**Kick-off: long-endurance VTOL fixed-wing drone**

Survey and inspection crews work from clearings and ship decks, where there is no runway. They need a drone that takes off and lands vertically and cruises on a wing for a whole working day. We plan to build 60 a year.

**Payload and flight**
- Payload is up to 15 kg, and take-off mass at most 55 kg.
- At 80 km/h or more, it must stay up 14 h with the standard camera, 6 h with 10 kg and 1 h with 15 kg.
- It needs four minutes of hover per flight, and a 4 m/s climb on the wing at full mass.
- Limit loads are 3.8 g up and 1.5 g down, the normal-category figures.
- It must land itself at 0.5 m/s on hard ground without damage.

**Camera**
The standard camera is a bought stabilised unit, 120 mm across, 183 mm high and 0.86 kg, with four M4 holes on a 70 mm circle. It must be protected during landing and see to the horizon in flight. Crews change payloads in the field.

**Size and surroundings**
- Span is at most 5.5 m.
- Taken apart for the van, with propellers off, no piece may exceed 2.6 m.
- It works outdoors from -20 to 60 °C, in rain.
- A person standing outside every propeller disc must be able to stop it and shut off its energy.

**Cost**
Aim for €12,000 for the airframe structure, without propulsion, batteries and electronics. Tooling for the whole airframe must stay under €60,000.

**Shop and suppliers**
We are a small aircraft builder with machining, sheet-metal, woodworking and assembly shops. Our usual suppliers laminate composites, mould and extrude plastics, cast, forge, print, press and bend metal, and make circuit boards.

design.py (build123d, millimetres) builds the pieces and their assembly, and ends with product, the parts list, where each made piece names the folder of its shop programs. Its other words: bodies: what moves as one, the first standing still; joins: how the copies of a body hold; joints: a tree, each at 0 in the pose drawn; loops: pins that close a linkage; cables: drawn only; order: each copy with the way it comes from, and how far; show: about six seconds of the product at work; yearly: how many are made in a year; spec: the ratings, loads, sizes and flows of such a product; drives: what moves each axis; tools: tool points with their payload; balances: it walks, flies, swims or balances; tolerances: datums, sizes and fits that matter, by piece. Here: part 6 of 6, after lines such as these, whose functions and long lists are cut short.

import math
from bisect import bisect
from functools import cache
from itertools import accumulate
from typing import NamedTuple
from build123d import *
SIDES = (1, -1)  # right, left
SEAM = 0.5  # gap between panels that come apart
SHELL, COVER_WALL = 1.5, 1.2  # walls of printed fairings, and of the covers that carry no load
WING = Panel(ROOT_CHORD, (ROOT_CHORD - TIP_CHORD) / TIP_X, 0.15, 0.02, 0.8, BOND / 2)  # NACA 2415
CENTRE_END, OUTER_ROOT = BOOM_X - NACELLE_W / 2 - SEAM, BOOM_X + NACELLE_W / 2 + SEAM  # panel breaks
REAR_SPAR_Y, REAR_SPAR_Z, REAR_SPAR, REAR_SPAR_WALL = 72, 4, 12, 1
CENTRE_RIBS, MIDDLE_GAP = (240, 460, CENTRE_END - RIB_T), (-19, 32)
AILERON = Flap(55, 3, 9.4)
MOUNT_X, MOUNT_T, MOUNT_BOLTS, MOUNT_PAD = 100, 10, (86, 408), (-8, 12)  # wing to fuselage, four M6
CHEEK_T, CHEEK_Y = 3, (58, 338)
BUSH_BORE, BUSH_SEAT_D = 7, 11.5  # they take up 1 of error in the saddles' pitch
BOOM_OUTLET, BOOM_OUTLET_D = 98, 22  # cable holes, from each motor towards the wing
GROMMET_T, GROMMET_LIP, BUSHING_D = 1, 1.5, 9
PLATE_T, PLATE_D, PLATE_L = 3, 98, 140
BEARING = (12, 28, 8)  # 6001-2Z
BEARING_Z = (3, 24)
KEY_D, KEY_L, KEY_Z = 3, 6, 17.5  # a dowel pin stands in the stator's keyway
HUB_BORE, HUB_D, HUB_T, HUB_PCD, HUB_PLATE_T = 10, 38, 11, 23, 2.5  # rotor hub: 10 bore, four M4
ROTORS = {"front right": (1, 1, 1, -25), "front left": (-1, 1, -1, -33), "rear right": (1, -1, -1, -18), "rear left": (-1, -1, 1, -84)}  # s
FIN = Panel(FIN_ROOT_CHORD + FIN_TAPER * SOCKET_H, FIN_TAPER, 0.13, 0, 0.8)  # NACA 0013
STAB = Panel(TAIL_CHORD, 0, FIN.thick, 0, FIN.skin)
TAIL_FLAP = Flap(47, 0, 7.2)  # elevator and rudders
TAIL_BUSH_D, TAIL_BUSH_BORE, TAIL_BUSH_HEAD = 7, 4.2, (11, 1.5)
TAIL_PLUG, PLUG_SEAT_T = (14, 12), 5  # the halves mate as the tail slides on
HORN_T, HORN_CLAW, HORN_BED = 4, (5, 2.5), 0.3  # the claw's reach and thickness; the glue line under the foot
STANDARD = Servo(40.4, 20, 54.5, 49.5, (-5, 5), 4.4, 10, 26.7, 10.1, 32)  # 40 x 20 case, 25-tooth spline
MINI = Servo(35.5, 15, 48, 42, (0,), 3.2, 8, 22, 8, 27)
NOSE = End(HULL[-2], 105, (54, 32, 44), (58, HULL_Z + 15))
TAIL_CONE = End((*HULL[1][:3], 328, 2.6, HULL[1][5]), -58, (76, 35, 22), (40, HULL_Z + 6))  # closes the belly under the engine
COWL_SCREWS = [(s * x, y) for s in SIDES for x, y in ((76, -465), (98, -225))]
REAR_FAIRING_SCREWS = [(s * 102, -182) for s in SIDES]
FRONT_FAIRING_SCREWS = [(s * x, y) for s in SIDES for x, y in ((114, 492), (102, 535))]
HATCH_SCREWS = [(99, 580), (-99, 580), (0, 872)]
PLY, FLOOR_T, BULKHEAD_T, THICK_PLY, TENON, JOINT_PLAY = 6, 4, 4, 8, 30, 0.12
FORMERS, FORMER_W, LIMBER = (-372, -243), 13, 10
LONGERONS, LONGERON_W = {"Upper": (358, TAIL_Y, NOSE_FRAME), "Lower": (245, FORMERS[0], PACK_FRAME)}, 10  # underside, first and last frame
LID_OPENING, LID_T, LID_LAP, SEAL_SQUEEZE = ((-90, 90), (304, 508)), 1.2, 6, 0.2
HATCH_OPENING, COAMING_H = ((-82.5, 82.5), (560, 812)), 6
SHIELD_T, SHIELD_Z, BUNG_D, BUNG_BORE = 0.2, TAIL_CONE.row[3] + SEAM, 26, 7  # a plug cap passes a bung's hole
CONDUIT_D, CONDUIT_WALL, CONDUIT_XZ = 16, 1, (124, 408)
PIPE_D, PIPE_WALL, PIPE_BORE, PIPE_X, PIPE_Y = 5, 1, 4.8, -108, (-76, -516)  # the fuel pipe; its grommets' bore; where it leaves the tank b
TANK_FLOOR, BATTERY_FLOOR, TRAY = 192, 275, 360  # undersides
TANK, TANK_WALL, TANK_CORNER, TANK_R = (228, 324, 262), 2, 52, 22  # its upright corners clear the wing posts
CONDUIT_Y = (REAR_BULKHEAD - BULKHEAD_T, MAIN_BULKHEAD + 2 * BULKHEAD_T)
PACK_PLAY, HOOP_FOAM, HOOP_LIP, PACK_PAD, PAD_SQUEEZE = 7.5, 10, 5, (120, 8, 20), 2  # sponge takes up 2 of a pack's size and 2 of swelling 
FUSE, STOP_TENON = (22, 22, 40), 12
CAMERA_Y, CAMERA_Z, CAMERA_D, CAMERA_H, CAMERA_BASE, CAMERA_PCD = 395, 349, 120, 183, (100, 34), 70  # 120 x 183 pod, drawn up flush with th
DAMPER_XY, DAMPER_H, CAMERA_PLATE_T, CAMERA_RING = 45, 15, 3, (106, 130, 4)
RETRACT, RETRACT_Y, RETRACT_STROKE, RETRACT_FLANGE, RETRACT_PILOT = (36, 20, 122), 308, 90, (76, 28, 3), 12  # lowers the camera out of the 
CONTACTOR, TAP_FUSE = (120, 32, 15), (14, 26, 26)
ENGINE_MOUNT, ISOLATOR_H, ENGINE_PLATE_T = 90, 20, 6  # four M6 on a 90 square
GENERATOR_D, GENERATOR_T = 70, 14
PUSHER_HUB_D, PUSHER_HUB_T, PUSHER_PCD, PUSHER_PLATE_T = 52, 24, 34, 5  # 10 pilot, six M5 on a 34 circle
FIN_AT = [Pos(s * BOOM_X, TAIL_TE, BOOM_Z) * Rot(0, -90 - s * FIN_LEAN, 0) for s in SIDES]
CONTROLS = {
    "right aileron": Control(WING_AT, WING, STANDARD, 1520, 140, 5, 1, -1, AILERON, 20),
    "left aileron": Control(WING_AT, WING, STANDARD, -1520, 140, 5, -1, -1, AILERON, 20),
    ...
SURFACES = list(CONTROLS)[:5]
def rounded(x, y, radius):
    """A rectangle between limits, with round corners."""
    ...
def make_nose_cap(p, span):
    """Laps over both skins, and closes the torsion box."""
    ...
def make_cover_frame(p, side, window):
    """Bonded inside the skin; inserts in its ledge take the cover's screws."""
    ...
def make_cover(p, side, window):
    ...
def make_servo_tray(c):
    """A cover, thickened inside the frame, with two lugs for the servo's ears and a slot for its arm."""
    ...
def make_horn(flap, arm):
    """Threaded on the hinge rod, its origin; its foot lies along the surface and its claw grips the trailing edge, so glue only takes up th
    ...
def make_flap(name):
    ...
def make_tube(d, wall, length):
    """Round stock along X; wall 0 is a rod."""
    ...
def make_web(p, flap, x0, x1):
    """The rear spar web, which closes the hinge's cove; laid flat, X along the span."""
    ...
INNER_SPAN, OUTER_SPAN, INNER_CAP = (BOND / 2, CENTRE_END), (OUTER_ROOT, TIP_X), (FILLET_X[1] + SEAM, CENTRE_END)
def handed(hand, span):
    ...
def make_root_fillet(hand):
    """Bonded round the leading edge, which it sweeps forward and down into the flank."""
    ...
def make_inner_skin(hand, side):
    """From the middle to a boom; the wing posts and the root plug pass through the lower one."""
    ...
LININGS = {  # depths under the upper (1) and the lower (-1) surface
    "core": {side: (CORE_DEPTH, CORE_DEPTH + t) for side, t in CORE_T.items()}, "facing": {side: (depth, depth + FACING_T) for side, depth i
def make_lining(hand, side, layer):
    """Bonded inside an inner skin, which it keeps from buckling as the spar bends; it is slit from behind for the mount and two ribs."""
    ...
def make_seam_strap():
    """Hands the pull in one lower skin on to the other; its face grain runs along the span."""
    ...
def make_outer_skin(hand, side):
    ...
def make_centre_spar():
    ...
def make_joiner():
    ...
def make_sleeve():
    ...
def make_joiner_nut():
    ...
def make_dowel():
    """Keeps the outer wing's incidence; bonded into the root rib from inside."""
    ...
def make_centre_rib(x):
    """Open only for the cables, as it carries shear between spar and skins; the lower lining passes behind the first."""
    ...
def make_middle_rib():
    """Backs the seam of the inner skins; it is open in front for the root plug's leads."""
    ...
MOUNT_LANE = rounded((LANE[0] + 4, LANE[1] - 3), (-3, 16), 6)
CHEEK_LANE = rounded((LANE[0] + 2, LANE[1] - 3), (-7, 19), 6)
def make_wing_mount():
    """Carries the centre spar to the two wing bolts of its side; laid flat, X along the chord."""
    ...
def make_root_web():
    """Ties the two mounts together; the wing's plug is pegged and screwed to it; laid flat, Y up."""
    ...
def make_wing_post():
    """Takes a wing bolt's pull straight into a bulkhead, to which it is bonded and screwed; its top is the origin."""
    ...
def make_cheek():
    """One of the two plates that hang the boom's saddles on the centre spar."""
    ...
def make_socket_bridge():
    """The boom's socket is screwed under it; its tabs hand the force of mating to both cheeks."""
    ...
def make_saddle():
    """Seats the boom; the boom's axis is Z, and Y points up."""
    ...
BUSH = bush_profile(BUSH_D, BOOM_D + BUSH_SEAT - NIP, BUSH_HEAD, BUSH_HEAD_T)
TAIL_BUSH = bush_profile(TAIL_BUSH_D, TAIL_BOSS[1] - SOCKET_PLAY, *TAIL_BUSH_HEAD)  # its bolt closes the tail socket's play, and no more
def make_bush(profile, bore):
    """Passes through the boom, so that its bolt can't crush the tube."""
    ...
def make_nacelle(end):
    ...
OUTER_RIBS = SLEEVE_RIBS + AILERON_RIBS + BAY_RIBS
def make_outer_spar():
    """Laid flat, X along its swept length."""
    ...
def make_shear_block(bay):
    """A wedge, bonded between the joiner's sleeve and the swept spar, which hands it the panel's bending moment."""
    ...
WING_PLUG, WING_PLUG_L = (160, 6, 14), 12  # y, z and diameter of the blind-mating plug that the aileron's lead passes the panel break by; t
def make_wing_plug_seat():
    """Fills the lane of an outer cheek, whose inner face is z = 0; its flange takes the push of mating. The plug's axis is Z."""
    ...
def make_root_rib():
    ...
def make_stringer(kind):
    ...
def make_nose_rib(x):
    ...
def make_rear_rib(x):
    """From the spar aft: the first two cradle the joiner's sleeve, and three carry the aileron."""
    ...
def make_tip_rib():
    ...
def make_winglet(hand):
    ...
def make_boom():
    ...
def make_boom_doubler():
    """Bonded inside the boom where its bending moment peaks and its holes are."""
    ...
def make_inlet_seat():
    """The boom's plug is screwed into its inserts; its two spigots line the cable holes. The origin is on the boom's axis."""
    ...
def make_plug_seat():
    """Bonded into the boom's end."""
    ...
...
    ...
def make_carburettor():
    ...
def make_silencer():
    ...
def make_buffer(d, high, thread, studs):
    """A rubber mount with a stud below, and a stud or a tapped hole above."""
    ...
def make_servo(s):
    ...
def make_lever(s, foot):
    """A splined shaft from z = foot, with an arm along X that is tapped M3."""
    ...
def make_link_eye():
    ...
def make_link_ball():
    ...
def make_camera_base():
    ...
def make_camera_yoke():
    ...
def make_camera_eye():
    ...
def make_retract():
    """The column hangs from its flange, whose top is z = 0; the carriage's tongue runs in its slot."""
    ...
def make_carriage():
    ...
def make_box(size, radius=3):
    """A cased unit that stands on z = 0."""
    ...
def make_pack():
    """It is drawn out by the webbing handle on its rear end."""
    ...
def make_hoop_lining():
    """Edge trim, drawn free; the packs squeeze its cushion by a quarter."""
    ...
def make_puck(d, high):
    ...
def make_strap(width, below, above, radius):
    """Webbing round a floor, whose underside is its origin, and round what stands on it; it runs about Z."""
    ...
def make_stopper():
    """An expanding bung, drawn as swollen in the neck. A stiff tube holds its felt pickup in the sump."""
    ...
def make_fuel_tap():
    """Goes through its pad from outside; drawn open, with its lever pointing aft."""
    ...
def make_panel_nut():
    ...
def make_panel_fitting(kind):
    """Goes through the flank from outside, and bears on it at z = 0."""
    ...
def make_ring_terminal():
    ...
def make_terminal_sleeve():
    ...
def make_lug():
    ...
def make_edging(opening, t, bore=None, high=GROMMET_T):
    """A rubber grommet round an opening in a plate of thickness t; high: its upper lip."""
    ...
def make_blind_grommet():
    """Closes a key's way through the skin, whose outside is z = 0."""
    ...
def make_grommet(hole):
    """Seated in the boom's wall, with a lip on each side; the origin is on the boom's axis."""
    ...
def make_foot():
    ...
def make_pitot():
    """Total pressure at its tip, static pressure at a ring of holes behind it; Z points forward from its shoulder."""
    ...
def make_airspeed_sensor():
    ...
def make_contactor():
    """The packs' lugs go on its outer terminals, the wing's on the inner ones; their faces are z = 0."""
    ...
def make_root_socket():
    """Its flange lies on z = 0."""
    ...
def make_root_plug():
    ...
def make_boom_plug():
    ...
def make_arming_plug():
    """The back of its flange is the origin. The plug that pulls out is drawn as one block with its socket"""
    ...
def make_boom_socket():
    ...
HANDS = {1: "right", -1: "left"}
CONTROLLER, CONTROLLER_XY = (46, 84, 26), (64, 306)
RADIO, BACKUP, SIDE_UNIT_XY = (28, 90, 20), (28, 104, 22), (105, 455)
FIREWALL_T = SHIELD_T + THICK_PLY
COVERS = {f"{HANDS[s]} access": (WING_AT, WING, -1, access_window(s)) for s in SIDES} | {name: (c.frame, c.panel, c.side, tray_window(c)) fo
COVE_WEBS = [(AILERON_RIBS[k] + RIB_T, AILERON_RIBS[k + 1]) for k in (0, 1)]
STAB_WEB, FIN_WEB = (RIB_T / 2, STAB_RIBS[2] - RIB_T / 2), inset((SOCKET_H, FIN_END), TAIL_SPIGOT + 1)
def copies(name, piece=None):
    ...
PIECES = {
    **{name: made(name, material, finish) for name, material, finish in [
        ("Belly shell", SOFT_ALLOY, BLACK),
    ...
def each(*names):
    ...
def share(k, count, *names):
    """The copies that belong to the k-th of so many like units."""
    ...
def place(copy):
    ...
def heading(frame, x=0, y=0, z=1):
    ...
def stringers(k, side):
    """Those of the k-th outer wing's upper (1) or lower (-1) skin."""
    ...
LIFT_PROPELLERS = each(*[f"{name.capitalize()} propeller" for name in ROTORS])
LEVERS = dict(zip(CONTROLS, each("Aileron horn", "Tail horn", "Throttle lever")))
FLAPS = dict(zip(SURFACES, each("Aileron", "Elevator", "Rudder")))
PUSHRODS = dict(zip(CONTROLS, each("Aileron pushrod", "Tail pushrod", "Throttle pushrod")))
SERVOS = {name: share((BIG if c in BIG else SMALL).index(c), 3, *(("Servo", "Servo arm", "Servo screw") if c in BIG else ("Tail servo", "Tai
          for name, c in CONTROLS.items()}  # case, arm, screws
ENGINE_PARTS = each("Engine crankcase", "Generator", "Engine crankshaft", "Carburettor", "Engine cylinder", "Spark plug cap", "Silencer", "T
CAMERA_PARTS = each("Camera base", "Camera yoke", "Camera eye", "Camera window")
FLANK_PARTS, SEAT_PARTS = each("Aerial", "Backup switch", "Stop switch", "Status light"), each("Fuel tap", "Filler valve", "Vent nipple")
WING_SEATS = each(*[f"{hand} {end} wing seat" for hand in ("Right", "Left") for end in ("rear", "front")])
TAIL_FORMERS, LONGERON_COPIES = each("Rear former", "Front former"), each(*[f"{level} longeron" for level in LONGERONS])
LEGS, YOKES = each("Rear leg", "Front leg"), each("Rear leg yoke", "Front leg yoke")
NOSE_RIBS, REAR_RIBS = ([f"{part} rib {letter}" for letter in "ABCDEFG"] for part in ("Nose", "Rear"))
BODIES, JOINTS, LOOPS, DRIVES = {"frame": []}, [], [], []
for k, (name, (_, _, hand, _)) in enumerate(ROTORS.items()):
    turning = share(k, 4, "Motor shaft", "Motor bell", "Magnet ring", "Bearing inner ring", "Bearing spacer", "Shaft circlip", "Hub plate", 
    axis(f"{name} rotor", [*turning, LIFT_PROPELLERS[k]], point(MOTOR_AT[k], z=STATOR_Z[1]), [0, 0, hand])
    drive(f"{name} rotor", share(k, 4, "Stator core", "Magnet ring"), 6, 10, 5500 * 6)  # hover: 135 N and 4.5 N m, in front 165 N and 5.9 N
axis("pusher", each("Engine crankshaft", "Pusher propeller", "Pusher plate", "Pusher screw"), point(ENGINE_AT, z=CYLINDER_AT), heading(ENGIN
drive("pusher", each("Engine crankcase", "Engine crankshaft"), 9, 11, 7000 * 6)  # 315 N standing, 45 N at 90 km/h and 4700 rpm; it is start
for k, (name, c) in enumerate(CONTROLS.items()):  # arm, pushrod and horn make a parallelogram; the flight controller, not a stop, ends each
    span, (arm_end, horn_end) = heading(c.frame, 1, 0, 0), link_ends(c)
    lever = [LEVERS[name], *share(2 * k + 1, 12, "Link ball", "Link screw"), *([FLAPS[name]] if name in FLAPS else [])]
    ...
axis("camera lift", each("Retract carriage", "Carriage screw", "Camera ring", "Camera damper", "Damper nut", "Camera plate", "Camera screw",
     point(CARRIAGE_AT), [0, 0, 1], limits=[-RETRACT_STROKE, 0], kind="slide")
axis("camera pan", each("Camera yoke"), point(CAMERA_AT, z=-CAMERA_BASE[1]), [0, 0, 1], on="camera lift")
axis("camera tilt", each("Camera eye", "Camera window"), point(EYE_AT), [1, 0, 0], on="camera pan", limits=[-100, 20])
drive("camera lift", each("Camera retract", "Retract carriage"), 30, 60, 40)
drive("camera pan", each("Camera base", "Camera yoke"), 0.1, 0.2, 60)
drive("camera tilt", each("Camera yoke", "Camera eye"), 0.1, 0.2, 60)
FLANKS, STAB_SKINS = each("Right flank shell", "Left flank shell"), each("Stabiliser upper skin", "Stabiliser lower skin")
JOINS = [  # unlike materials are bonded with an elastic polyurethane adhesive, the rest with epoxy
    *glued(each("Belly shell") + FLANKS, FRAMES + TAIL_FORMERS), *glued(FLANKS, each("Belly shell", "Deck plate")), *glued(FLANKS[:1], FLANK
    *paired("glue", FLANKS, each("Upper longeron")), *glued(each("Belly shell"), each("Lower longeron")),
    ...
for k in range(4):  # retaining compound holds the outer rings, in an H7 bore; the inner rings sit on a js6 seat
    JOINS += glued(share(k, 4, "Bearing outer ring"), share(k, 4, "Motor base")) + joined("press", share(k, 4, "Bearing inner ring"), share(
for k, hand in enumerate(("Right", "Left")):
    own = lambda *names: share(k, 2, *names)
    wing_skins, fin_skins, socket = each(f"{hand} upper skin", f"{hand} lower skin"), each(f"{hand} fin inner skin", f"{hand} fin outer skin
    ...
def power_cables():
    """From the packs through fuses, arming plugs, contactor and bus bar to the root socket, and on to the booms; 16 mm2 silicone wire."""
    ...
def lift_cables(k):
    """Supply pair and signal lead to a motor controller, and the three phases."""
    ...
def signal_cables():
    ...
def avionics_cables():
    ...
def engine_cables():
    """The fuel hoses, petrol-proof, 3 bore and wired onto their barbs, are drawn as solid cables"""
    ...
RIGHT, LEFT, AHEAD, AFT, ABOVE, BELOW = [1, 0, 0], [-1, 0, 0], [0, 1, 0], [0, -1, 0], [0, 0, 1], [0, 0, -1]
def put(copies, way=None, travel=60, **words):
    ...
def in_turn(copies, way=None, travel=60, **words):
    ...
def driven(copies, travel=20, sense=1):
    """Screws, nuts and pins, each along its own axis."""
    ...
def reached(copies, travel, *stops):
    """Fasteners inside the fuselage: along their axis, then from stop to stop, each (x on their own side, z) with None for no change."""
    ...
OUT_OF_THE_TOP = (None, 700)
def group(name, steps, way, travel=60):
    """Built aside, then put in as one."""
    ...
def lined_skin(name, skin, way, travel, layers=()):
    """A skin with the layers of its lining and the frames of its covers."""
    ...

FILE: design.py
def frame_steps(cover, travel):
    at, _, side, _ = COVERS[cover]
    steps = put(each(f"{cover.capitalize()} frame")) + driven(share(list(COVERS).index(cover), len(COVERS), "Panel insert"))
    return group(f"{cover} frame", steps, heading(at, z=-side), travel)


def surface_steps(name):
    """The horn goes up into its slot, then forward with its claw over the trailing edge."""
    c = CONTROLS[name]
    path = [heading(c.frame, 0, -HORN_CLAW[0] - 0.5, 0), heading(c.frame, z=30 * c.side)]
    return group(f"{name} surface", put([FLAPS[name]]) + put([LEVERS[name]], path=path), AFT, 80)


def pushrod_steps(name, way, travel):
    ends = [2 * list(CONTROLS).index(name) + k for k in (0, 1)]
    eyes = [step for end in ends for step in put(share(end, 12, "Link eye", "Link ball"), heading(place(f"Link eye-{end + 1}"), -1, 0, 0), 20)]
    nuts = [step for end in ends for step in driven(share(end, 12, "Link nut"), 20, -1)]
    return group(f"{name} pushrod", put([PUSHRODS[name]]) + nuts + eyes, way, travel)


def control_steps(name):
    """The servo on its tray, then the pushrod."""
    k, c, (case, arm, *screws) = list(CONTROLS).index(name), CONTROLS[name], SERVOS[name]
    out, output = heading(c.frame, z=c.side), heading(c.frame, c.hand, 0, 0)
    steps = group(f"{name} tray", put(each(f"{name.capitalize()} tray")) + put([case, arm], heading(c.frame, z=-c.side)) + driven(screws, 12), out)
    return steps + driven(share(list(COVERS).index(name), len(COVERS), "Panel screw")) + pushrod_steps(name, output, 20) + driven(share(k, 6, "Link screw"), 14)


def fuselage_steps():
    def bulkhead(k, name, inward):
        return [*put(each(name)), *put(share(k, 2, "Wing post"), inward), *driven(share(k, 2, "Post washer")), *driven(share(k, 2, "Post screw"))]

    def yoke(k):
        return [*put([YOKES[k]], AHEAD), *driven(share(k, 2, "Yoke washer")), *driven(share(k, 2, "Yoke bolt"), 30)]

    def leg(k):
        return group(f"leg {k + 1}", put([LEGS[k]]) + put(share(k, 4, "Foot"), BELOW, 30), heading(LEG_TOPS[k], z=-1), 160)

    tray = [*put(each("Avionics tray")), *driven(each("Floor tee nut")[:4]), *put(each("Floor beam"), BELOW),
            *put(each("Board standoff", "Bus bar holder", "Tap fuse", "Flight controller", "Radio", "Backup battery"), ABOVE), *driven(each("Standoff screw")),
            *put(each("Power board", "Contactor", "Bus bar"), ABOVE), *driven(each("Board screw", "Bus bar screw")), *in_turn(each("Cable lug"), ABOVE),
            *put(each("Ring terminal", "Terminal sleeve"), ABOVE), *driven(each("Lug screw")),
            *put(each("Bus bar guard"), ABOVE), *driven(each("Guard screw"), 35)]
    mid_frame = [*put(each("Mid frame")), *driven(each("Frame tee nut")[4:]), *put(each("Arming plug"), AHEAD), *driven(each("Arming plug screw"), 30)]
    gimbal = [*put(each("Camera plate")), *put(each("Camera damper"), BELOW), *driven(each("Damper nut")[:4]), *put(each("Camera ring"), BELOW), *driven(each("Damper nut")[4:])]
    camera = [*gimbal, *put(each("Camera retract", "Retract carriage"), AFT), *driven(each("Carriage screw")), *put(CAMERA_PARTS, BELOW), *driven(each("Camera screw"))]
    firewall = [*put(each("Firewall")), *driven(each("Frame tee nut")[2:4]), *put(each("Heat shield"), AFT), *put(each("Firewall bung", "Throttle grommet", "Pipe grommet"), AFT), *yoke(0)]
    nose_frame = [*put(each("Nose frame")), *driven(each("Frame tee nut")[:2]), *put(each("Nose shelf"), AHEAD), *put(each("Satellite receiver"), ABOVE)]
    deck = [*put(each("Deck plate")), *put(each("Tee nut"), BELOW), *put(each("Root socket", "Lid seal", "Hatch coaming"), ABOVE), *driven(each("Root socket screw"))]
    belly = [*put(each("Belly shell")), *group("belly frame", put(each("Belly frame")) + driven(each("Belly insert")), ABOVE, 160)]
    tail_bay = [*group("front former", put(TAIL_FORMERS[1:]) + put(each("Hose grommet")[1:], AFT), BELOW, 320), *put(each("Fuel pipe"), AFT, 200), *put(TAIL_FORMERS[:1], BELOW, 320),
                *group("firewall", firewall, AFT), *put(LONGERON_COPIES[::2], RIGHT), *put(LONGERON_COPIES[1::2], LEFT)]
    nuts, seat_nuts = dict(zip(flank_fittings(), each("Panel nut"))), each("Tap nut") + each("Panel nut")[len(FLANK_PARTS) :]
    stop_nut, aerial_nut = nuts.pop("stop switch"), nuts.pop("aerial")
    return [
        *bulkhead(1, "Main bulkhead", AFT), *group("tank floor", put(each("Tank floor")) + put(each("Tank beam"), BELOW), AFT),
        *group("rear bulkhead", bulkhead(0, "Rear bulkhead", AHEAD) + put(each("Hose grommet")[:1], AFT), AFT), *put(each("Conduit"), AFT, 370), *put(each("Keel"), AFT),
        *put(each("Ignition unit"), LEFT), *put(each("Regulator"), RIGHT), *put(SERVOS["throttle"][:2], RIGHT), *driven(SERVOS["throttle"][2:]),
        *group("avionics tray", tray, AHEAD), *group("mid frame", mid_frame, AHEAD),
        *group("battery floor", put(each("Battery floor")) + driven(each("Floor tee nut")[4:]), AHEAD), *group("leg frame", put(each("Leg frame")) + yoke(1), BELOW, 240),
        *group("pack frame", put(each("Pack frame")) + put(each("Hoop lining"), AHEAD), AHEAD, 170), *group("pack stop", put(each("Pack stop")) + put(each("Pack pad"), AFT), ABOVE),
        *put(each("Airspeed sensor"), ABOVE), *group("nose frame", nose_frame, AHEAD), *group("deck plate", deck, ABOVE), *tail_bay,
        *group("belly", belly, BELOW, 260), *[step for k in range(4) for step in leg(k)], *[step for screw in each("Leg screw") for step in driven([screw], 140)],
        *put(FLANKS[:1], RIGHT, 160), *put(FLANKS[1:], LEFT, 160), *driven(FLANK_PARTS, 30), *reached(nuts.values(), 24, (None, 436), (75, None), OUT_OF_THE_TOP),
        *reached([aerial_nut], 24, (None, 290), (60, None), (None, 0)),  # through the payload bay
        *put([stop_nut], path=[heading(place(stop_nut), z=14), [-36, 0, -22], [0, 60, 0]]),  # through the nose frame
        *group("tank", put(each("Fuel tank")) + put(each("Tank stopper"), ABOVE, 310), ABOVE, 340), *in_turn(each("Tank strap"), in_place="tied"),
        *in_turn(WING_SEATS, ABOVE), *driven(SEAT_PARTS, 30), *reached(seat_nuts, 26, OUT_OF_THE_TOP),
        *put(each("Avionics lid"), ABOVE), *driven(each("Lid screw")),
        *group("camera", camera, BELOW, 220), *driven(each("Retract screw"), 220), *put(each("Belly hatch"), BELOW, 120), *driven(each("Belly screw")),
        *put(each("Tail cone", "Engine isolator"), AFT), *driven(each("Cover screw")[-2:], 70), *reached(each("Isolator washer", "Isolator nut"), 36, OUT_OF_THE_TOP), *put(ENGINE_PARTS, AFT), *driven(each("Engine screw"), 13),
        *throttle_steps()]


def throttle_steps():
    """The rod goes through its grommet from aft; its front eye is screwed on from inside."""
    (front_nut, rear_nut), front, rear = each("Link nut")[-2:], share(10, 12, "Link eye", "Link ball"), share(11, 12, "Link eye", "Link ball")
    rod = [*put([PUSHRODS["throttle"]]), *driven([rear_nut], 20, -1), *put(rear, AFT, 20)]
    inside = [step for copies in ([front_nut], front) for step in put(copies, path=[[0, 20, 0], [20, 0, 0], [0, 0, 340]])]
    return [*group("throttle pushrod", rod, AFT, 260), *inside, *reached(each("Link screw")[-2:-1], 14, OUT_OF_THE_TOP), *reached(each("Link screw")[-1:], 14, (None, 100))]


def pack_steps(k):
    """Down through the hatch, then forward to the stop."""
    name = f"{HANDS[SIDES[k]]} pack"
    return [{"group": name, "steps": put(share(k, 2, "Lift battery")) + put(share(k, 2, "Pack fuse"), BELOW)}, *put([f"@{name}"], path=[[0, -204, 0], [-4 * SIDES[k], 0, 0], [0, 0, 260]])]


def centre_wing_steps():
    steps, skins = put(each("Centre spar")) + put(each("Middle rib"), RIGHT, 860), []
    for k, outboard in enumerate((RIGHT, LEFT)):
        hand, cheeks, grommets, pins = HANDS[SIDES[k]].capitalize(), share(k, 2, "Saddle cheek"), share(k, 2, "Cheek grommet"), share(k, 2, "Stop pin")
        mount = put(share(k, 2, "Wing mount")) + put(share(k, 2, "Mount grommet"), outboard)
        steps += driven(pins[:1]) + group(f"{hand.lower()} mount", mount, outboard, 760)
        for stop, rib in zip(pins[1:], share(k, 2, "Centre rib A", "Centre rib B", "Centre rib C")):
            steps += driven([stop]) + put([rib], outboard, 760)
        bridge = put(share(k, 2, "Boom socket")) + put(share(k, 2, "Socket bridge"), ABOVE) + driven(share(k, 2, "Socket screw"))
        saddles = put(cheeks[:1]) + in_turn(grommets[: 2 - 2 * k] + share(k, 2, "Boom saddle"), RIGHT) + group(f"{hand.lower()} bridge", bridge, RIGHT)
        saddles += in_turn(cheeks[1:] + grommets[2 - 2 * k :], RIGHT) + driven(share(k, 2, "Saddle screw"))
        saddles += in_turn(share(k, 2, "Wing plug seat") + share(k, 2, "Wing plug")[1:], outboard)
        steps += driven(pins[-1:]) + group(f"{hand.lower()} saddles", saddles, outboard, 80)
        for face, way in (("lower", BELOW), ("upper", ABOVE)):
            skins += lined_skin(f"{hand.lower()} inner {face} skin", f"{hand} inner {face} skin-1", way, 100, each(*[f"{hand} inner {face} {layer}" for layer in LININGS]))
        skins += put(each(f"{hand} inner nose cap"), AHEAD)
    fillets = [step for s in SIDES for step in put(each(f"{HANDS[s].capitalize()} root fillet"), heading(Pos(), 0.08 * s, 1, -0.07), 240)]
    return [*steps, *put(each("Rear spar"), RIGHT, 1700), *in_turn(each("Root web", "Root plug"), AHEAD), *driven(each("Root plug washer")), *driven(each("Root plug screw")), *skins,
            *put(each("Seam strap"), BELOW), *fillets, *put(each("Front wing fairing"), AHEAD, 160),
            *put(each("Nacelle nose"), AHEAD, 240), *put(each("Nacelle tail"), AFT, 360), *put(each("Right access cover", "Left access cover"), BELOW), *driven(each("Panel screw")[:8])]


def outer_wing_steps(k):
    hand, outboard, inboard = ("Right", RIGHT, LEFT) if k == 0 else ("Left", LEFT, RIGHT)
    own, aileron = lambda *names: share(k, 2, *names), SURFACES[k]
    root = put(own("Root rib")) + put(own("Joiner sleeve", "Incidence dowel"), outboard) + put(own("Wing plug")[:1], inboard)
    panel = [*put(own("Outer spar")), *put(own(*NOSE_RIBS), AHEAD), *put(own(*REAR_RIBS), AFT), *driven(stringers(k, -1)),
             *lined_skin(f"{hand.lower()} lower skin", f"{hand} lower skin-1", BELOW, 80), *put(own("Tip rib"), ABOVE, 80),
             *in_turn(own("Inner aileron web", "Outer aileron web", "Inner shear block", "Outer shear block"), ABOVE), *group(f"{hand.lower()} root", root, ABOVE, 100),
             *driven(stringers(k, 1)), *put(each(f"{hand} upper skin"), ABOVE, 100), *put(each(f"{hand} nose cap"), AHEAD),
             *surface_steps(aileron), *put(own("Aileron hinge rod"), outboard, 1000), *control_steps(aileron), *put(each(f"{hand} winglet"), outboard), *driven(own("Winglet screw"))]
    joiner = put(own("Wing joiner")) + put(own("Joiner nut")[:1], inboard) + put(own("Joiner nut")[1:], outboard)
    return [*group(f"{hand.lower()} joiner", joiner, outboard, 320), *driven(own("Joiner bolt")[:1], 40), *group(f"{hand.lower()} wing", panel, outboard, 320), *driven(own("Joiner bolt")[1:], 40)]


def lift_unit_steps(k):
    name, own = list(ROTORS)[k], lambda *names: share(k, 4, *names)
    bearing = lambda n: put(share(2 * k + n, 8, "Bearing outer ring", "Bearing inner ring"), ABOVE)
    bell = [*put(own("Motor bell")), *put(own("Motor shaft"), ABOVE), *bearing(1), *put(own("Bearing spacer"), ABOVE), *bearing(0), *put(own("Shaft circlip"), ABOVE, 20), *put(own("Magnet ring"), ABOVE)]
    motor = [*put(own("Motor base")), *driven(own("Stator key")), *put(own("Stator core", "Stator windings"), BELOW), *group(f"{name} bell", bell, BELOW)]
    plate = [*put(own("Motor plate")), *in_turn(own("Phase grommet", "Motor controller"), ABOVE), *driven(own("Controller screw")), *group(f"{name} motor", motor, BELOW), *driven(own("Motor screw"))]
    return [*put(own("Clamp cap"), ABOVE), *put(own("Clamp foot"), BELOW), *group(f"{name} lift unit", plate, BELOW), *driven(own("Clamp screw"), 45),
            *put([each("Front pod", "Rear pod")[k]], ABOVE, 90), *driven(own("Pod screw"))]


def boom_steps(k):
    boom = put(share(k, 2, "Boom")) + put(share(k, 2, "Boom doubler"), AHEAD, 920) + driven(share(k, 2, "Outlet grommet"))
    boom += group(f"{HANDS[SIDES[k]]} inlet seat", put(share(k, 2, "Inlet seat")) + driven(share(k, 2, "Boom plug insert")), ABOVE)
    boom += put(share(k, 2, "Boom plug"), ABOVE) + driven(share(k, 2, "Boom plug screw"))
    boom += in_turn(share(k, 2, "Plug seat") + share(k, 2, "Tail plug")[:1], AFT) + lift_unit_steps(k) + lift_unit_steps(k + 2)
    return [*group(f"{HANDS[SIDES[k]]} boom", boom, BELOW, 100), *put(share(k, 2, "Boom bush"), BELOW), *driven(share(k, 2, "Boom bolt"), 70)]


def fin_steps(k):
    hand, own, fin, rudder = ("Right", "Left")[k], lambda *names: share(k, 2, *names), FIN_AT[k], SURFACES[3 + k]
    up, inward, outward = heading(fin, 1, 0, 0), heading(fin, z=SIDES[k]), heading(fin, z=-SIDES[k])
    steps = [*put(each(f"{hand} tail socket")), *put(own("Fin spar"), up), *put(each(f"{hand} fin outer skin"), outward), *put(own("Fin web"), inward),
             *lined_skin(f"{hand.lower()} fin skin", f"{hand} fin inner skin-1", inward, 60), *put(own("Fin nose cap"), AHEAD), *surface_steps(rudder),
             *put(own("Rudder hinge rod"), up, 360), *control_steps(rudder), *in_turn(own("Tail plug")[1:] + own("Boom cap"), AFT, 140)]
    return group(f"{hand.lower()} fin", steps, heading(fin, -1, 0, 0))


def tail_steps():
    ribs = each("Stabiliser rib")
    return [*put(each("Stabiliser spar")), *in_turn(ribs, RIGHT, 950), *lined_skin("stabiliser lower skin", "Stabiliser lower skin-1", BELOW, 60), *put(each("Stabiliser web"), ABOVE),
            *put(each("Stabiliser upper skin"), ABOVE), *put(each("Stabiliser nose cap"), AHEAD), *surface_steps("elevator"), *put(each("Elevator hinge rod"), RIGHT, 1250), *control_steps("elevator"),
            *put(["Tail corner-1"], RIGHT), *put(["Tail corner-2"], LEFT), *fin_steps(0), *fin_steps(1), *driven(each("Corner bolt"), 35), *driven(each("Corner nut"))]


ORDER = [
    *fuselage_steps(), *pack_steps(0), *pack_steps(1), *put(each("Pack clamp"), path=[[0, -50, 0], [0, 0, 260]]), *driven(each("Pack clamp washer"), 260), *driven(each("Pack clamp screw"), 260),
    *group("centre wing", centre_wing_steps(), ABOVE, 120), *driven(each("Wing bolt"), 120),
    *put(each("Rear wing fairing"), ABOVE, 120), *put(each("Engine cowl", "Hatch"), ABOVE, 120),
    *group("nose", put(each("Nose cover")) + put(each("Pitot tube"), AFT, 240), AHEAD), *driven(each("Cover screw")[:-2], 100),
    *boom_steps(0), *boom_steps(1), *group("tail", tail_steps(), AFT, 280), *put(each("Tail bush"), ABOVE), *driven(each("Tail bolt"), 60), *driven(each("Tail washer")), *driven(each("Tail nut")),
    *outer_wing_steps(0), *outer_wing_steps(1), *driven(each("Blind grommet")),
    *put(LIFT_PROPELLERS, BELOW), *put(each("Hub plate"), BELOW), *driven(each("Hub screw"), 30), *in_turn(each("Pusher propeller", "Pusher plate"), AFT), *driven(each("Pusher screw"), 45)]


def spin(turns):
    return {f"{name} rotor": 360 * turns for name in ROTORS}


def trim(roll, pitch, yaw):
    return {"right aileron": roll, "left aileron": -roll, "elevator": pitch, "right rudder": yaw, "left rudder": yaw}


if __name__ == "__main__":
    assembly = Compound(children=[
        *copies("Belly shell", make_belly()),  # Belly shell
        *copies("Right flank shell", make_flank_shell(1)),  # Right flank shell
        *copies("Left flank shell", make_flank_shell(-1)),  # Left flank shell
        *copies("Engine cowl", make_top_cover(0, COWL_SCREWS)),  # Engine cowl
        *copies("Rear wing fairing", make_top_cover(1, REAR_FAIRING_SCREWS)),  # Rear wing fairing
        *copies("Front wing fairing", make_top_cover(2, FRONT_FAIRING_SCREWS)),  # Front wing fairing
        *copies("Right rear wing seat", make_wing_seat(1, 0)),  # Right rear wing seat
        *copies("Right front wing seat", make_wing_seat(1, 1)),  # Right front wing seat
        *copies("Left rear wing seat", make_wing_seat(-1, 0)),  # Left rear wing seat
        *copies("Left front wing seat", make_wing_seat(-1, 1)),  # Left front wing seat
        *copies("Hatch", make_top_cover(3, HATCH_SCREWS, SHELL)),  # Hatch
        *copies("Nose cover", make_end_cover(NOSE)),  # Nose cover
        *copies("Tail cone", make_end_cover(TAIL_CONE)),  # Tail cone
        *copies("Firewall", make_firewall()),  # Firewall
        *copies("Rear former", make_former(FORMERS[0])),  # Rear former
        *copies("Front former", make_former(FORMERS[1])),  # Front former
        *copies("Upper longeron", make_longeron(*LONGERONS["Upper"])),  # Upper longeron
        *copies("Lower longeron", make_longeron(*LONGERONS["Lower"])),  # Lower longeron
        *copies("Rear bulkhead", make_rear_bulkhead()),  # Rear bulkhead
        *copies("Main bulkhead", make_main_bulkhead()),  # Main bulkhead
        *copies("Mid frame", make_mid_frame()),  # Mid frame
        *copies("Leg frame", make_leg_frame()),  # Leg frame
        *copies("Nose frame", make_nose_frame()),  # Nose frame
        *copies("Deck plate", make_deck_plate()),  # Deck plate
        *copies("Tank floor", make_tank_floor()),  # Tank floor
        *copies("Avionics tray", make_avionics_tray()),  # Avionics tray
        *copies("Battery floor", make_battery_floor()),  # Battery floor
        *copies("Pack stop", make_pack_stop()),  # Pack stop
        *copies("Keel", make_keel()),  # Keel
        *copies("Tank beam", make_tank_beam()),  # Tank beam
        *copies("Pack frame", make_pack_frame()),  # Pack frame
        *copies("Floor tee nut", make_tee_nut()),  # Floor tee nut
        *copies("Avionics lid", make_avionics_lid()),  # Avionics lid
        *copies("Lid screw"),  # Lid screw, thread lock
        *copies("Lid seal", make_edging(rounded(*LID_OPENING, 16), PLY)),  # Lid seal
        *copies("Hatch coaming", make_edging(rounded(*HATCH_OPENING, 16), PLY, high=COAMING_H)),  # Hatch coaming
        *copies("Conduit", make_tube(CONDUIT_D, CONDUIT_WALL, CONDUIT_Y[1] - CONDUIT_Y[0])),  # Conduit
        *copies("Hose grommet", make_edging(Circle(BUSHING_D / 2), BULKHEAD_T, Circle(PIPE_BORE / 2))),  # Hose grommet
        *copies("Pipe grommet", make_edging(Circle(BUSHING_D / 2), FIREWALL_T, Circle(PIPE_BORE / 2))),  # Pipe grommet
        *copies("Floor beam", make_floor_beam()),  # Floor beam
        *copies("Nose shelf", make_nose_shelf()),  # Nose shelf
        *copies("Belly frame", make_belly_frame()),  # Belly frame
        *copies("Belly hatch", make_belly_hatch()),  # Belly hatch
        *copies("Belly insert"),  # Belly insert
        *copies("Belly screw"),  # Belly screw, thread lock
        *copies("Heat shield", make_heat_shield()),  # Heat shield
        *copies("Firewall bung", make_edging(Circle(BUNG_D / 2), FIREWALL_T, Circle(BUNG_BORE / 2))),  # Firewall bung
        *copies("Throttle grommet", make_edging(THROTTLE_SLOT, FIREWALL_T)),  # Throttle grommet

        *copies("Tee nut", make_tee_nut()),  # Tee nut
        *copies("Frame tee nut", make_tee_nut()),  # Frame tee nut
        *copies("Cover screw"),  # Cover screw, thread lock
        *copies("Pitot tube", make_pitot()),  # Pitot tube
        *copies("Rear leg", make_leg("Rear")),  # Rear leg
        *copies("Front leg", make_leg("Front")),  # Front leg
        *copies("Foot", make_foot()),  # Foot
        *copies("Leg screw"),  # Leg screw, thread lock
        *copies("Yoke washer"),  # Yoke washer
        *copies("Yoke bolt"),  # Yoke bolt, thread lock
        *copies("Rear leg yoke", make_leg_yoke("Rear")),  # Rear leg yoke
        *copies("Front leg yoke", make_leg_yoke("Front")),  # Front leg yoke
        *copies("Fuel tank", make_tank()),  # Fuel tank
        *copies("Tank stopper", make_stopper()),  # Tank stopper
        *copies("Tank strap", make_strap(TANK[0], FLOOR_T, TANK[2], TANK_R)),  # Tank strap
        *copies("Fuel pipe", make_fuel_pipe()),  # Fuel pipe
        *copies("Fuel tap", make_fuel_tap()),  # Fuel tap
        *copies("Tap nut"),  # Tap nut
        *copies("Filler valve", make_panel_fitting("nipple")),  # Filler valve
        *copies("Vent nipple", make_panel_fitting("nipple")),  # Vent nipple
        *copies("Engine isolator", make_buffer(25, ISOLATOR_H, 6, (18, -7))),  # Engine isolator
        *copies("Engine screw"),  # Engine screw, thread lock
        *copies("Isolator washer"),  # Isolator washer
        *copies("Isolator nut"),  # Isolator nut
        *copies("Engine crankcase", make_crankcase()),  # Engine crankcase
        *copies("Generator", make_puck(GENERATOR_D, GENERATOR_T)),  # Generator
        *copies("Engine crankshaft", make_crankshaft()),  # Engine crankshaft
        *copies("Carburettor", make_carburettor()),  # Carburettor
        *copies("Engine cylinder", make_cylinder()),  # Engine cylinder
        *copies("Spark plug cap", make_plug_cap()),  # Spark plug cap
        *copies("Silencer", make_silencer()),  # Silencer
        *copies("Throttle lever", make_lever(STANDARD, -CONTROLS["throttle"].x - 13)),  # Throttle lever
        *copies("Ignition unit", make_box(IGNITION)),  # Ignition unit
        *copies("Regulator", make_box(REGULATOR)),  # Regulator
        *copies("Pusher propeller", make_propeller("pusher", -1)),  # Pusher propeller
        *copies("Pusher plate", make_hub_plate(PUSHER_HUB_D, PUSHER_PLATE_T, PUSHER_SCREWS, 5)),  # Pusher plate
        *copies("Pusher screw"),  # Pusher screw, thread lock
        *copies("Lift battery", make_pack()),  # Lift battery
        *copies("Hoop lining", make_hoop_lining()),  # Hoop lining
        *copies("Pack pad", make_box(PACK_PAD, 0.5)),  # Pack pad
        *copies("Pack clamp", make_pack_clamp()),  # Pack clamp
        *copies("Pack clamp washer"),  # Pack clamp washer
        *copies("Pack clamp screw"),  # Pack clamp screw, thread lock
        *copies("Pack fuse", make_box(FUSE)),  # Pack fuse
        *copies("Arming plug", make_arming_plug()),  # Arming plug
        *copies("Arming plug screw"),  # Arming plug screw, thread lock
        *copies("Bus bar holder", make_bar_holder()),  # Bus bar holder
        *copies("Bus bar", make_bus_bar()),  # Bus bar
        *copies("Contactor", make_contactor()),  # Contactor
        *copies("Tap fuse", make_box(TAP_FUSE)),  # Tap fuse
        *copies("Root socket", make_root_socket()),  # Root socket
        *copies("Root socket screw"),  # Root socket screw, thread lock
        *copies("Bus bar guard", make_bar_guard()),  # Bus bar guard
        *copies("Bus bar screw"),  # Bus bar screw
        *copies("Guard screw"),  # Guard screw
        *copies("Ring terminal", make_ring_terminal()),  # Ring terminal
        *copies("Terminal sleeve", make_terminal_sleeve()),  # Terminal sleeve
        *copies("Cable lug", make_lug()),  # Cable lug
        *copies("Lug screw"),  # Lug screw, thread lock
        *copies("Power board", make_power_board()),  # Power board
        *copies("Board standoff", make_standoff()),  # Board standoff
        *copies("Board screw"),  # Board screw, thread lock
        *copies("Standoff screw"),  # Standoff screw, thread lock
        *copies("Flight controller", make_box(CONTROLLER)),  # Flight controller
        *copies("Radio", make_box(RADIO)),  # Radio
        *copies("Backup battery", make_box(BACKUP)),  # Backup battery
        *copies("Satellite receiver", make_puck(48, 16)),  # Satellite receiver
        *copies("Airspeed sensor", make_airspeed_sensor()),  # Airspeed sensor
        *copies("Aerial", make_panel_fitting("aerial")),  # Aerial
        *copies("Status light", make_panel_fitting("light")),  # Status light
        *copies("Backup switch", make_panel_fitting("switch")),  # Backup switch
        *copies("Stop switch", make_panel_fitting("switch")),  # Stop switch
        *copies("Panel nut", make_panel_nut()),  # Panel nut
        *copies("Camera retract", make_retract()),  # Camera retract
        *copies("Retract carriage", make_carriage()),  # Retract carriage
        *copies("Retract screw"),  # Retract screw, thread lock
        *copies("Carriage screw"),  # Carriage screw, thread lock
        *copies("Camera ring", make_camera_ring()),  # Camera ring
        *copies("Camera plate", make_camera_plate()),  # Camera plate
        *copies("Camera damper", make_buffer(15, DAMPER_H, 4, (10, 10))),  # Camera damper
        *copies("Damper nut"),  # Damper nut
        *copies("Camera screw"),  # Camera screw, thread lock
        *copies("Camera base", make_camera_base()),  # Camera base
        *copies("Camera yoke", make_camera_yoke()),  # Camera yoke
        *copies("Camera eye", make_camera_eye()),  # Camera eye
        *copies("Camera window", make_puck(32, 2)),  # Camera window
        *copies("Middle rib", make_middle_rib()),  # Middle rib
        *copies("Right root fillet", make_root_fillet(1)),  # Right root fillet
        *copies("Left root fillet", make_root_fillet(-1)),  # Left root fillet
        *copies("Right inner upper skin", make_inner_skin(1, 1)),  # Right inner upper skin
        *copies("Right inner lower skin", make_inner_skin(1, -1)),  # Right inner lower skin
        *copies("Left inner upper skin", make_inner_skin(-1, 1)),  # Left inner upper skin
        *copies("Left inner lower skin", make_inner_skin(-1, -1)),  # Left inner lower skin
        *copies("Right inner upper core", make_lining(1, 1, "core")),  # Right inner upper core
        *copies("Right inner upper facing", make_lining(1, 1, "facing")),  # Right inner upper facing
        *copies("Right inner lower core", make_lining(1, -1, "core")),  # Right inner lower core
        *copies("Right inner lower facing", make_lining(1, -1, "facing")),  # Right inner lower facing
        *copies("Left inner upper core", make_lining(-1, 1, "core")),  # Left inner upper core
        *copies("Left inner upper facing", make_lining(-1, 1, "facing")),  # Left inner upper facing
        *copies("Left inner lower core", make_lining(-1, -1, "core")),  # Left inner lower core
        *copies("Left inner lower facing", make_lining(-1, -1, "facing")),  # Left inner lower facing
        *copies("Seam strap", make_seam_strap()),  # Seam strap
        *copies("Right inner nose cap", make_nose_cap(WING, handed(1, INNER_CAP))),  # Right inner nose cap
        *copies("Left inner nose cap", make_nose_cap(WING, handed(-1, INNER_CAP))),  # Left inner nose cap
        *copies("Centre spar", make_centre_spar()),  # Centre spar
        *copies("Stop pin"),  # Stop pin
        *copies("Rear spar", make_tube(REAR_SPAR, REAR_SPAR_WALL, 2 * (OUTER_ROOT - SEAM))),  # Rear spar
        *copies("Centre rib A", make_centre_rib(CENTRE_RIBS[0])),  # Centre rib A
        *copies("Centre rib B", make_centre_rib(CENTRE_RIBS[1])),  # Centre rib B
        *copies("Centre rib C", make_centre_rib(CENTRE_RIBS[2])),  # Centre rib C
        *copies("Wing mount", make_wing_mount()),  # Wing mount
        *copies("Wing post", make_wing_post()),  # Wing post
        *copies("Post washer"),  # Post washer
        *copies("Post screw"),  # Post screw, thread lock
        *copies("Root web", make_root_web()),  # Root web
        *copies("Root plug", make_root_plug()),  # Root plug
        *copies("Root plug washer"),  # Root plug washer
        *copies("Root plug screw"),  # Root plug screw, thread lock
        *copies("Wing bolt"),  # Wing bolt, thread lock
        *copies("Saddle cheek", make_cheek()),  # Saddle cheek
        *copies("Boom saddle", make_saddle()),  # Boom saddle
        *copies("Saddle screw"),  # Saddle screw, thread lock
        *copies("Mount grommet", make_edging(MOUNT_LANE, MOUNT_T)),  # Mount grommet
        *copies("Cheek grommet", make_edging(CHEEK_LANE, CHEEK_T)),  # Cheek grommet
        *copies("Blind grommet", make_blind_grommet()),  # Blind grommet
        *copies("Nacelle nose", make_nacelle(1)),  # Nacelle nose
        *copies("Nacelle tail", make_nacelle(-1)),  # Nacelle tail
        *copies("Boom socket", make_boom_socket()),  # Boom socket
        *copies("Socket bridge", make_socket_bridge()),  # Socket bridge
        *copies("Socket screw"),  # Socket screw, thread lock
        *copies("Right access frame", make_cover_frame(*COVERS["right access"][1:])),  # Right access frame
        *copies("Right access cover", make_cover(*COVERS["right access"][1:])),  # Right access cover
        *copies("Left access frame", make_cover_frame(*COVERS["left access"][1:])),  # Left access frame
        *copies("Left access cover", make_cover(*COVERS["left access"][1:])),  # Left access cover
        *copies("Right aileron frame", make_cover_frame(*COVERS["right aileron"][1:])),  # Right aileron frame
        *copies("Right aileron tray", make_servo_tray(CONTROLS["right aileron"])),  # Right aileron tray
        *copies("Left aileron frame", make_cover_frame(*COVERS["left aileron"][1:])),  # Left aileron frame
        *copies("Left aileron tray", make_servo_tray(CONTROLS["left aileron"])),  # Left aileron tray
        *copies("Elevator frame", make_cover_frame(*COVERS["elevator"][1:])),  # Elevator frame
        *copies("Elevator tray", make_servo_tray(CONTROLS["elevator"])),  # Elevator tray
        *copies("Right rudder frame", make_cover_frame(*COVERS["right rudder"][1:])),  # Right rudder frame
        *copies("Right rudder tray", make_servo_tray(CONTROLS["right rudder"])),  # Right rudder tray
        *copies("Left rudder frame", make_cover_frame(*COVERS["left rudder"][1:])),  # Left rudder frame
        *copies("Left rudder tray", make_servo_tray(CONTROLS["left rudder"])),  # Left rudder tray
        *copies("Panel insert"),  # Panel insert
        *copies("Panel screw"),  # Panel screw, thread lock
        *copies("Right upper skin", make_outer_skin(1, 1)),  # Right upper skin
        *copies("Right lower skin", make_outer_skin(1, -1)),  # Right lower skin
        *copies("Left upper skin", make_outer_skin(-1, 1)),  # Left upper skin
        *copies("Left lower skin", make_outer_skin(-1, -1)),  # Left lower skin
        *copies("Right nose cap", make_nose_cap(WING, handed(1, OUTER_SPAN))),  # Right nose cap
        *copies("Left nose cap", make_nose_cap(WING, handed(-1, OUTER_SPAN))),  # Left nose cap
        *copies("Wing joiner", make_joiner()),  # Wing joiner
        *copies("Joiner nut", make_joiner_nut()),  # Joiner nut
        *copies("Joiner bolt"),  # Joiner bolt, thread lock
        *copies("Joiner sleeve", make_sleeve()),  # Joiner sleeve
        *copies("Root rib", make_root_rib()),  # Root rib
        *copies("Tip rib", make_tip_rib()),  # Tip rib
        *copies("Incidence dowel", make_dowel()),  # Incidence dowel
        *copies("Wing plug", make_puck(WING_PLUG[2], WING_PLUG_L)),  # Wing plug
        *copies("Wing plug seat", make_wing_plug_seat()),  # Wing plug seat
        *copies("Outer spar", make_outer_spar()),  # Outer spar
        *copies("Inner shear block", make_shear_block("Inner")),  # Inner shear block
        *copies("Outer shear block", make_shear_block("Outer")),  # Outer shear block
        *copies("Nose rib A", make_nose_rib(OUTER_RIBS[0])),  # Nose rib A
        *copies("Nose rib B", make_nose_rib(OUTER_RIBS[1])),  # Nose rib B
        *copies("Nose rib C", make_nose_rib(OUTER_RIBS[2])),  # Nose rib C
        *copies("Nose rib D", make_nose_rib(OUTER_RIBS[3])),  # Nose rib D
        *copies("Nose rib E", make_nose_rib(OUTER_RIBS[4])),  # Nose rib E
        *copies("Nose rib F", make_nose_rib(OUTER_RIBS[5])),  # Nose rib F
        *copies("Nose rib G", make_nose_rib(OUTER_RIBS[6])),  # Nose rib G
        *copies("Rear rib A", make_rear_rib(OUTER_RIBS[0])),  # Rear rib A
        *copies("Rear rib B", make_rear_rib(OUTER_RIBS[1])),  # Rear rib B
        *copies("Rear rib C", make_rear_rib(OUTER_RIBS[2])),  # Rear rib C
        *copies("Rear rib D", make_rear_rib(OUTER_RIBS[3])),  # Rear rib D
        *copies("Rear rib E", make_rear_rib(OUTER_RIBS[4])),  # Rear rib E
        *copies("Rear rib F", make_rear_rib(OUTER_RIBS[5])),  # Rear rib F
        *copies("Rear rib G", make_rear_rib(OUTER_RIBS[6])),  # Rear rib G
        *copies("Long stringer", make_stringer("Long")),  # Long stringer
        *copies("Short stringer", make_stringer("Short")),  # Short stringer
        *copies("Inner aileron web", make_web(WING, AILERON, *COVE_WEBS[0])),  # Inner aileron web
        *copies("Outer aileron web", make_web(WING, AILERON, *COVE_WEBS[1])),  # Outer aileron web
        *copies("Aileron", make_flap("right aileron")),  # Aileron
        *copies("Aileron horn", make_horn(AILERON, STANDARD.arm)),  # Aileron horn
        *copies("Aileron hinge rod", make_hinge_rod("aileron")),  # Aileron hinge rod
        *copies("Right winglet", make_winglet(1)),  # Right winglet
        *copies("Left winglet", make_winglet(-1)),  # Left winglet
        *copies("Winglet screw"),  # Winglet screw
        *copies("Boom", make_boom()),  # Boom
        *copies("Boom bush", make_bush(BUSH, BUSH_BORE)),  # Boom bush
        *copies("Boom bolt"),  # Boom bolt, thread lock
        *copies("Boom doubler", make_boom_doubler()),  # Boom doubler
        *copies("Inlet seat", make_inlet_seat()),  # Inlet seat
        *copies("Boom plug", make_boom_plug()),  # Boom plug
        *copies("Boom plug insert"),  # Boom plug insert
        *copies("Boom plug screw"),  # Boom plug screw, thread lock
        *copies("Outlet grommet", make_grommet(BOOM_OUTLET_D)),  # Outlet grommet
        *copies("Motor plate", make_motor_plate()),  # Motor plate
        *copies("Clamp screw"),  # Clamp screw, thread lock
        *copies("Phase grommet", make_edging(PHASE_LANE, PLATE_T)),  # Phase grommet
        *copies("Clamp foot", make_clamp_foot()),  # Clamp foot
        *copies("Clamp cap", make_clamp_cap()),  # Clamp cap
        *copies("Motor controller", make_controller()),  # Motor controller
        *copies("Controller screw"),  # Controller screw, thread lock
        *copies("Front pod", make_pod(1)),  # Front pod
        *copies("Rear pod", make_pod(-1)),  # Rear pod
        *copies("Pod screw"),  # Pod screw, thread lock
        *copies("Motor base", make_motor_base()),  # Motor base
        *copies("Stator core", make_stator_core()),  # Stator core
        *copies("Stator windings", make_windings()),  # Stator windings
        *copies("Stator key"),  # Stator key
        *copies("Motor screw"),  # Motor screw, thread lock
        *copies("Bearing outer ring", make_ring(BEARING[1], 17.7, BEARING[2])),  # Bearing outer ring
        *copies("Bearing inner ring", make_ring(17.1, BEARING[0], BEARING[2])),  # Bearing inner ring
        *copies("Bearing spacer", make_ring(*SPACER)),  # Bearing spacer
        *copies("Shaft circlip", make_circlip()),  # Shaft circlip
        *copies("Motor shaft", make_motor_shaft()),  # Motor shaft
        *copies("Motor bell", make_motor_bell()),  # Motor bell
        *copies("Magnet ring", make_magnet_ring()),  # Magnet ring
        *copies("Front right propeller", make_propeller("front")),  # Front right propeller
        *copies("Front left propeller", make_propeller("front", -1)),  # Front left propeller
        *copies("Rear right propeller", make_propeller("rear", -1)),  # Rear right propeller
        *copies("Rear left propeller", make_propeller("rear")),  # Rear left propeller
        *copies("Hub plate", make_hub_plate(HUB_D - 2, HUB_PLATE_T, HUB_SCREWS, 4)),  # Hub plate
        *copies("Hub screw"),  # Hub screw, thread lock
        *copies("Stabiliser upper skin", make_stab_skin(1)),  # Stabiliser upper skin
        *copies("Stabiliser lower skin", make_stab_skin(-1)),  # Stabiliser lower skin
        *copies("Stabiliser nose cap", make_nose_cap(STAB, STAB_SPAN)),  # Stabiliser nose cap
        *copies("Stabiliser spar", make_tail_spar("stab")),  # Stabiliser spar
        *copies("Stabiliser rib", make_stab_rib()),  # Stabiliser rib
        *copies("Stabiliser web", make_web(STAB, TAIL_FLAP, *STAB_WEB)),  # Stabiliser web
        *copies("Elevator", make_flap("elevator")),  # Elevator
        *copies("Elevator hinge rod", make_hinge_rod("elevator")),  # Elevator hinge rod
        *copies("Tail horn", make_horn(TAIL_FLAP, MINI.arm)),  # Tail horn
        *copies("Right fin inner skin", make_fin_skin(1, True)),  # Right fin inner skin
        *copies("Right fin outer skin", make_fin_skin(1, False)),  # Right fin outer skin
        *copies("Left fin inner skin", make_fin_skin(-1, True)),  # Left fin inner skin
        *copies("Left fin outer skin", make_fin_skin(-1, False)),  # Left fin outer skin
        *copies("Fin nose cap", make_nose_cap(FIN, FIN_SPAN)),  # Fin nose cap
        *copies("Fin spar", make_tail_spar("fin")),  # Fin spar
        *copies("Fin web", make_web(FIN, TAIL_FLAP, *FIN_WEB)),  # Fin web
        *copies("Rudder", make_flap("right rudder")),  # Rudder
        *copies("Rudder hinge rod", make_hinge_rod("rudder")),  # Rudder hinge rod
        *copies("Right tail socket", make_tail_socket(1)),  # Right tail socket
        *copies("Left tail socket", make_tail_socket(-1)),  # Left tail socket
        *copies("Boom cap", make_boom_cap()),  # Boom cap
        *copies("Tail corner", make_tail_corner()),  # Tail corner
        *copies("Plug seat", make_plug_seat()),  # Plug seat
        *copies("Tail plug", make_puck(*TAIL_PLUG)),  # Tail plug
        *copies("Corner bolt"),  # Corner bolt
        *copies("Corner nut"),  # Corner nut
        *copies("Tail bush", make_bush(TAIL_BUSH, TAIL_BUSH_BORE)),  # Tail bush
        *copies("Tail bolt"),  # Tail bolt
        *copies("Tail washer"),  # Tail washer
        *copies("Tail nut"),  # Tail nut
        *copies("Servo", make_servo(STANDARD)),  # Servo
        *copies("Servo arm", make_lever(STANDARD, STANDARD.up - 3.8)),  # Servo arm
        *copies("Tail servo", make_servo(MINI)),  # Tail servo
        *copies("Tail servo arm", make_lever(MINI, MINI.up - 3.8)),  # Tail servo arm
        *copies("Servo screw"),  # Servo screw
        *copies("Tail servo screw"),  # Tail servo screw
        *copies("Link eye", make_link_eye()),  # Link eye
        *copies("Link ball", make_link_ball()),  # Link ball
        *copies("Link screw"),  # Link screw, thread lock
        *copies("Link nut"),  # Link nut
        *copies("Aileron pushrod"),  # Aileron pushrod
        *copies("Tail pushrod"),  # Tail pushrod
        *copies("Throttle pushrod"),  # Throttle pushrod
    ])

product = {
    "name": "VTOL fixed-wing drone",
    "yearly": 60,
    "balances": True,
    "pieces": PIECES, "bodies": BODIES, "joins": JOINS, "joints": JOINTS, "loops": LOOPS, "drives": DRIVES,
    "tools": [{"on": "Avionics tray-1", "at": [0, CAMERA_Y, TRAY], "payload_kg": 15}],
    "tolerances": {
        "Motor shaft": {"features": [{"at": [BEARING[0] / 2, 0, KEY_Z], "size": "js6"}, {"at": [BEARING[0] / 2 + 0.02, 0, BELL_SEAT + 4], "size": "js6"}]},
        "Motor bell": {"features": [{"at": [0, 0, BELL_SEAT + 4], "d": BEARING[0], "size": "H6"}]},
        "Motor base": {"features": [{"at": [0, 0, BEARING_Z[1]], "d": BEARING[1], "size": "H7"}]},
        "together": [["Boom", "Boom doubler"], ["Boom", "Right tail socket"], ["Boom", "Left tail socket"]]},  # once they are fitted, the reamer is run through the bushes' holes in both
    # Rails
    #   44.4 V  two 12S 12 Ah packs in parallel, 225 A in hover, 500 A at most, five minutes of hover; each through a 200 A fuse and an arming plug with its current sensor
    #           to the contactor and the minus bar; ahead of the contactor a 7.5 A fuse feeds the power board; each side draws 250 A at most, through 300 A poles at root and boom
    #   51 V    the engine's generator and its regulator, 150 W: it feeds the power board in cruise, so the packs keep their charge for the landing
    #   12 V    power board, 3 A: camera gimbal, its retract and radio
    #   7.9 V   power board, 3 A; it floats the switched 2S pack, which gives peaks of 15 A and backs it up: servos, and ignition through a 2 A fuse
    #   5 V     power board, from the 12 V or the 7.9 V rail, 2 A: flight controller, satellite receiver, airspeed sensor, status light
    # Loads
    #   lift motors     three phases each from a 150 A controller; its pair and signal lead run contactor and minus bar > root plug > wing > boom plug > boom
    #   aileron servos  flight controller > root plug > wing plug; rudder and elevator servos > boom plug > tail plug > fin; throttle servo through the conduit
    #   ignition        power board's MOSFET, which opens a second after loss of signal > stop switch > ignition unit > two plug leads, pickup, speed output
    #   camera          supply from the power board, video and commands to the radio, both through the retract, which they also serve; a slip ring carries them through the pan axis
    #   stopping        the stop switch on the nose, outside all five discs: all dead - engine alone - engine and lift motors; the tap on the left flank, under the wing, shuts off the fuel
    # The leads are laced into braided looms and tied to the frames and ribs; sleeves and ties are not drawn
    "cables": [*power_cables(), *(lead for k in range(4) for lead in lift_cables(k)), *signal_cables(), *avionics_cables(), *engine_cables()],
    "order": ORDER,
    "show": [
        {"move": trim(20, 25, 25), "seconds": 0.6},
        {"move": trim(-20, -25, -25), "seconds": 0.8},
        {"move": trim(0, 0, 0) | spin(3), "seconds": 1.2, "steady": True},
        {"move": spin(8) | {"pusher": 1440, "throttle": 30, "camera lift": -RETRACT_STROKE}, "seconds": 2.4, "steady": True},
        {"move": trim(12, -10, 10) | {"pusher": 4320, "camera pan": 100, "camera tilt": -70}, "seconds": 1.8, "steady": True}],
    # With the camera on its retract, 1.2 kg, and a full tank of 13 kg it weighs 53.1 kg, flies 16 h at 0.8 kg/h, and balances at 39 % of the mean chord.
    "spec": {"grams": 37400, "size": [5000, None, None], "volts": 44.4, "watts": 10000, "use": "outdoor", "celsius": [-20, 60],
             "flows": [{"of": "petrol", "bar": 0.1, "in": [PIPE_X, PIPE_Y[0] - 2, FUEL_XZ[1]], "out": [FUEL_XZ[0], PIPE_Y[1] + 2, FUEL_XZ[1]], "bore": PIPE_D - 2 * PIPE_WALL}],
             "hot": {copy: degrees for name, degrees in (("Silencer", 350), ("Engine cylinder", 180), ("Engine crankcase", 90), ("Carburettor", 50)) for copy in each(name)}},
}
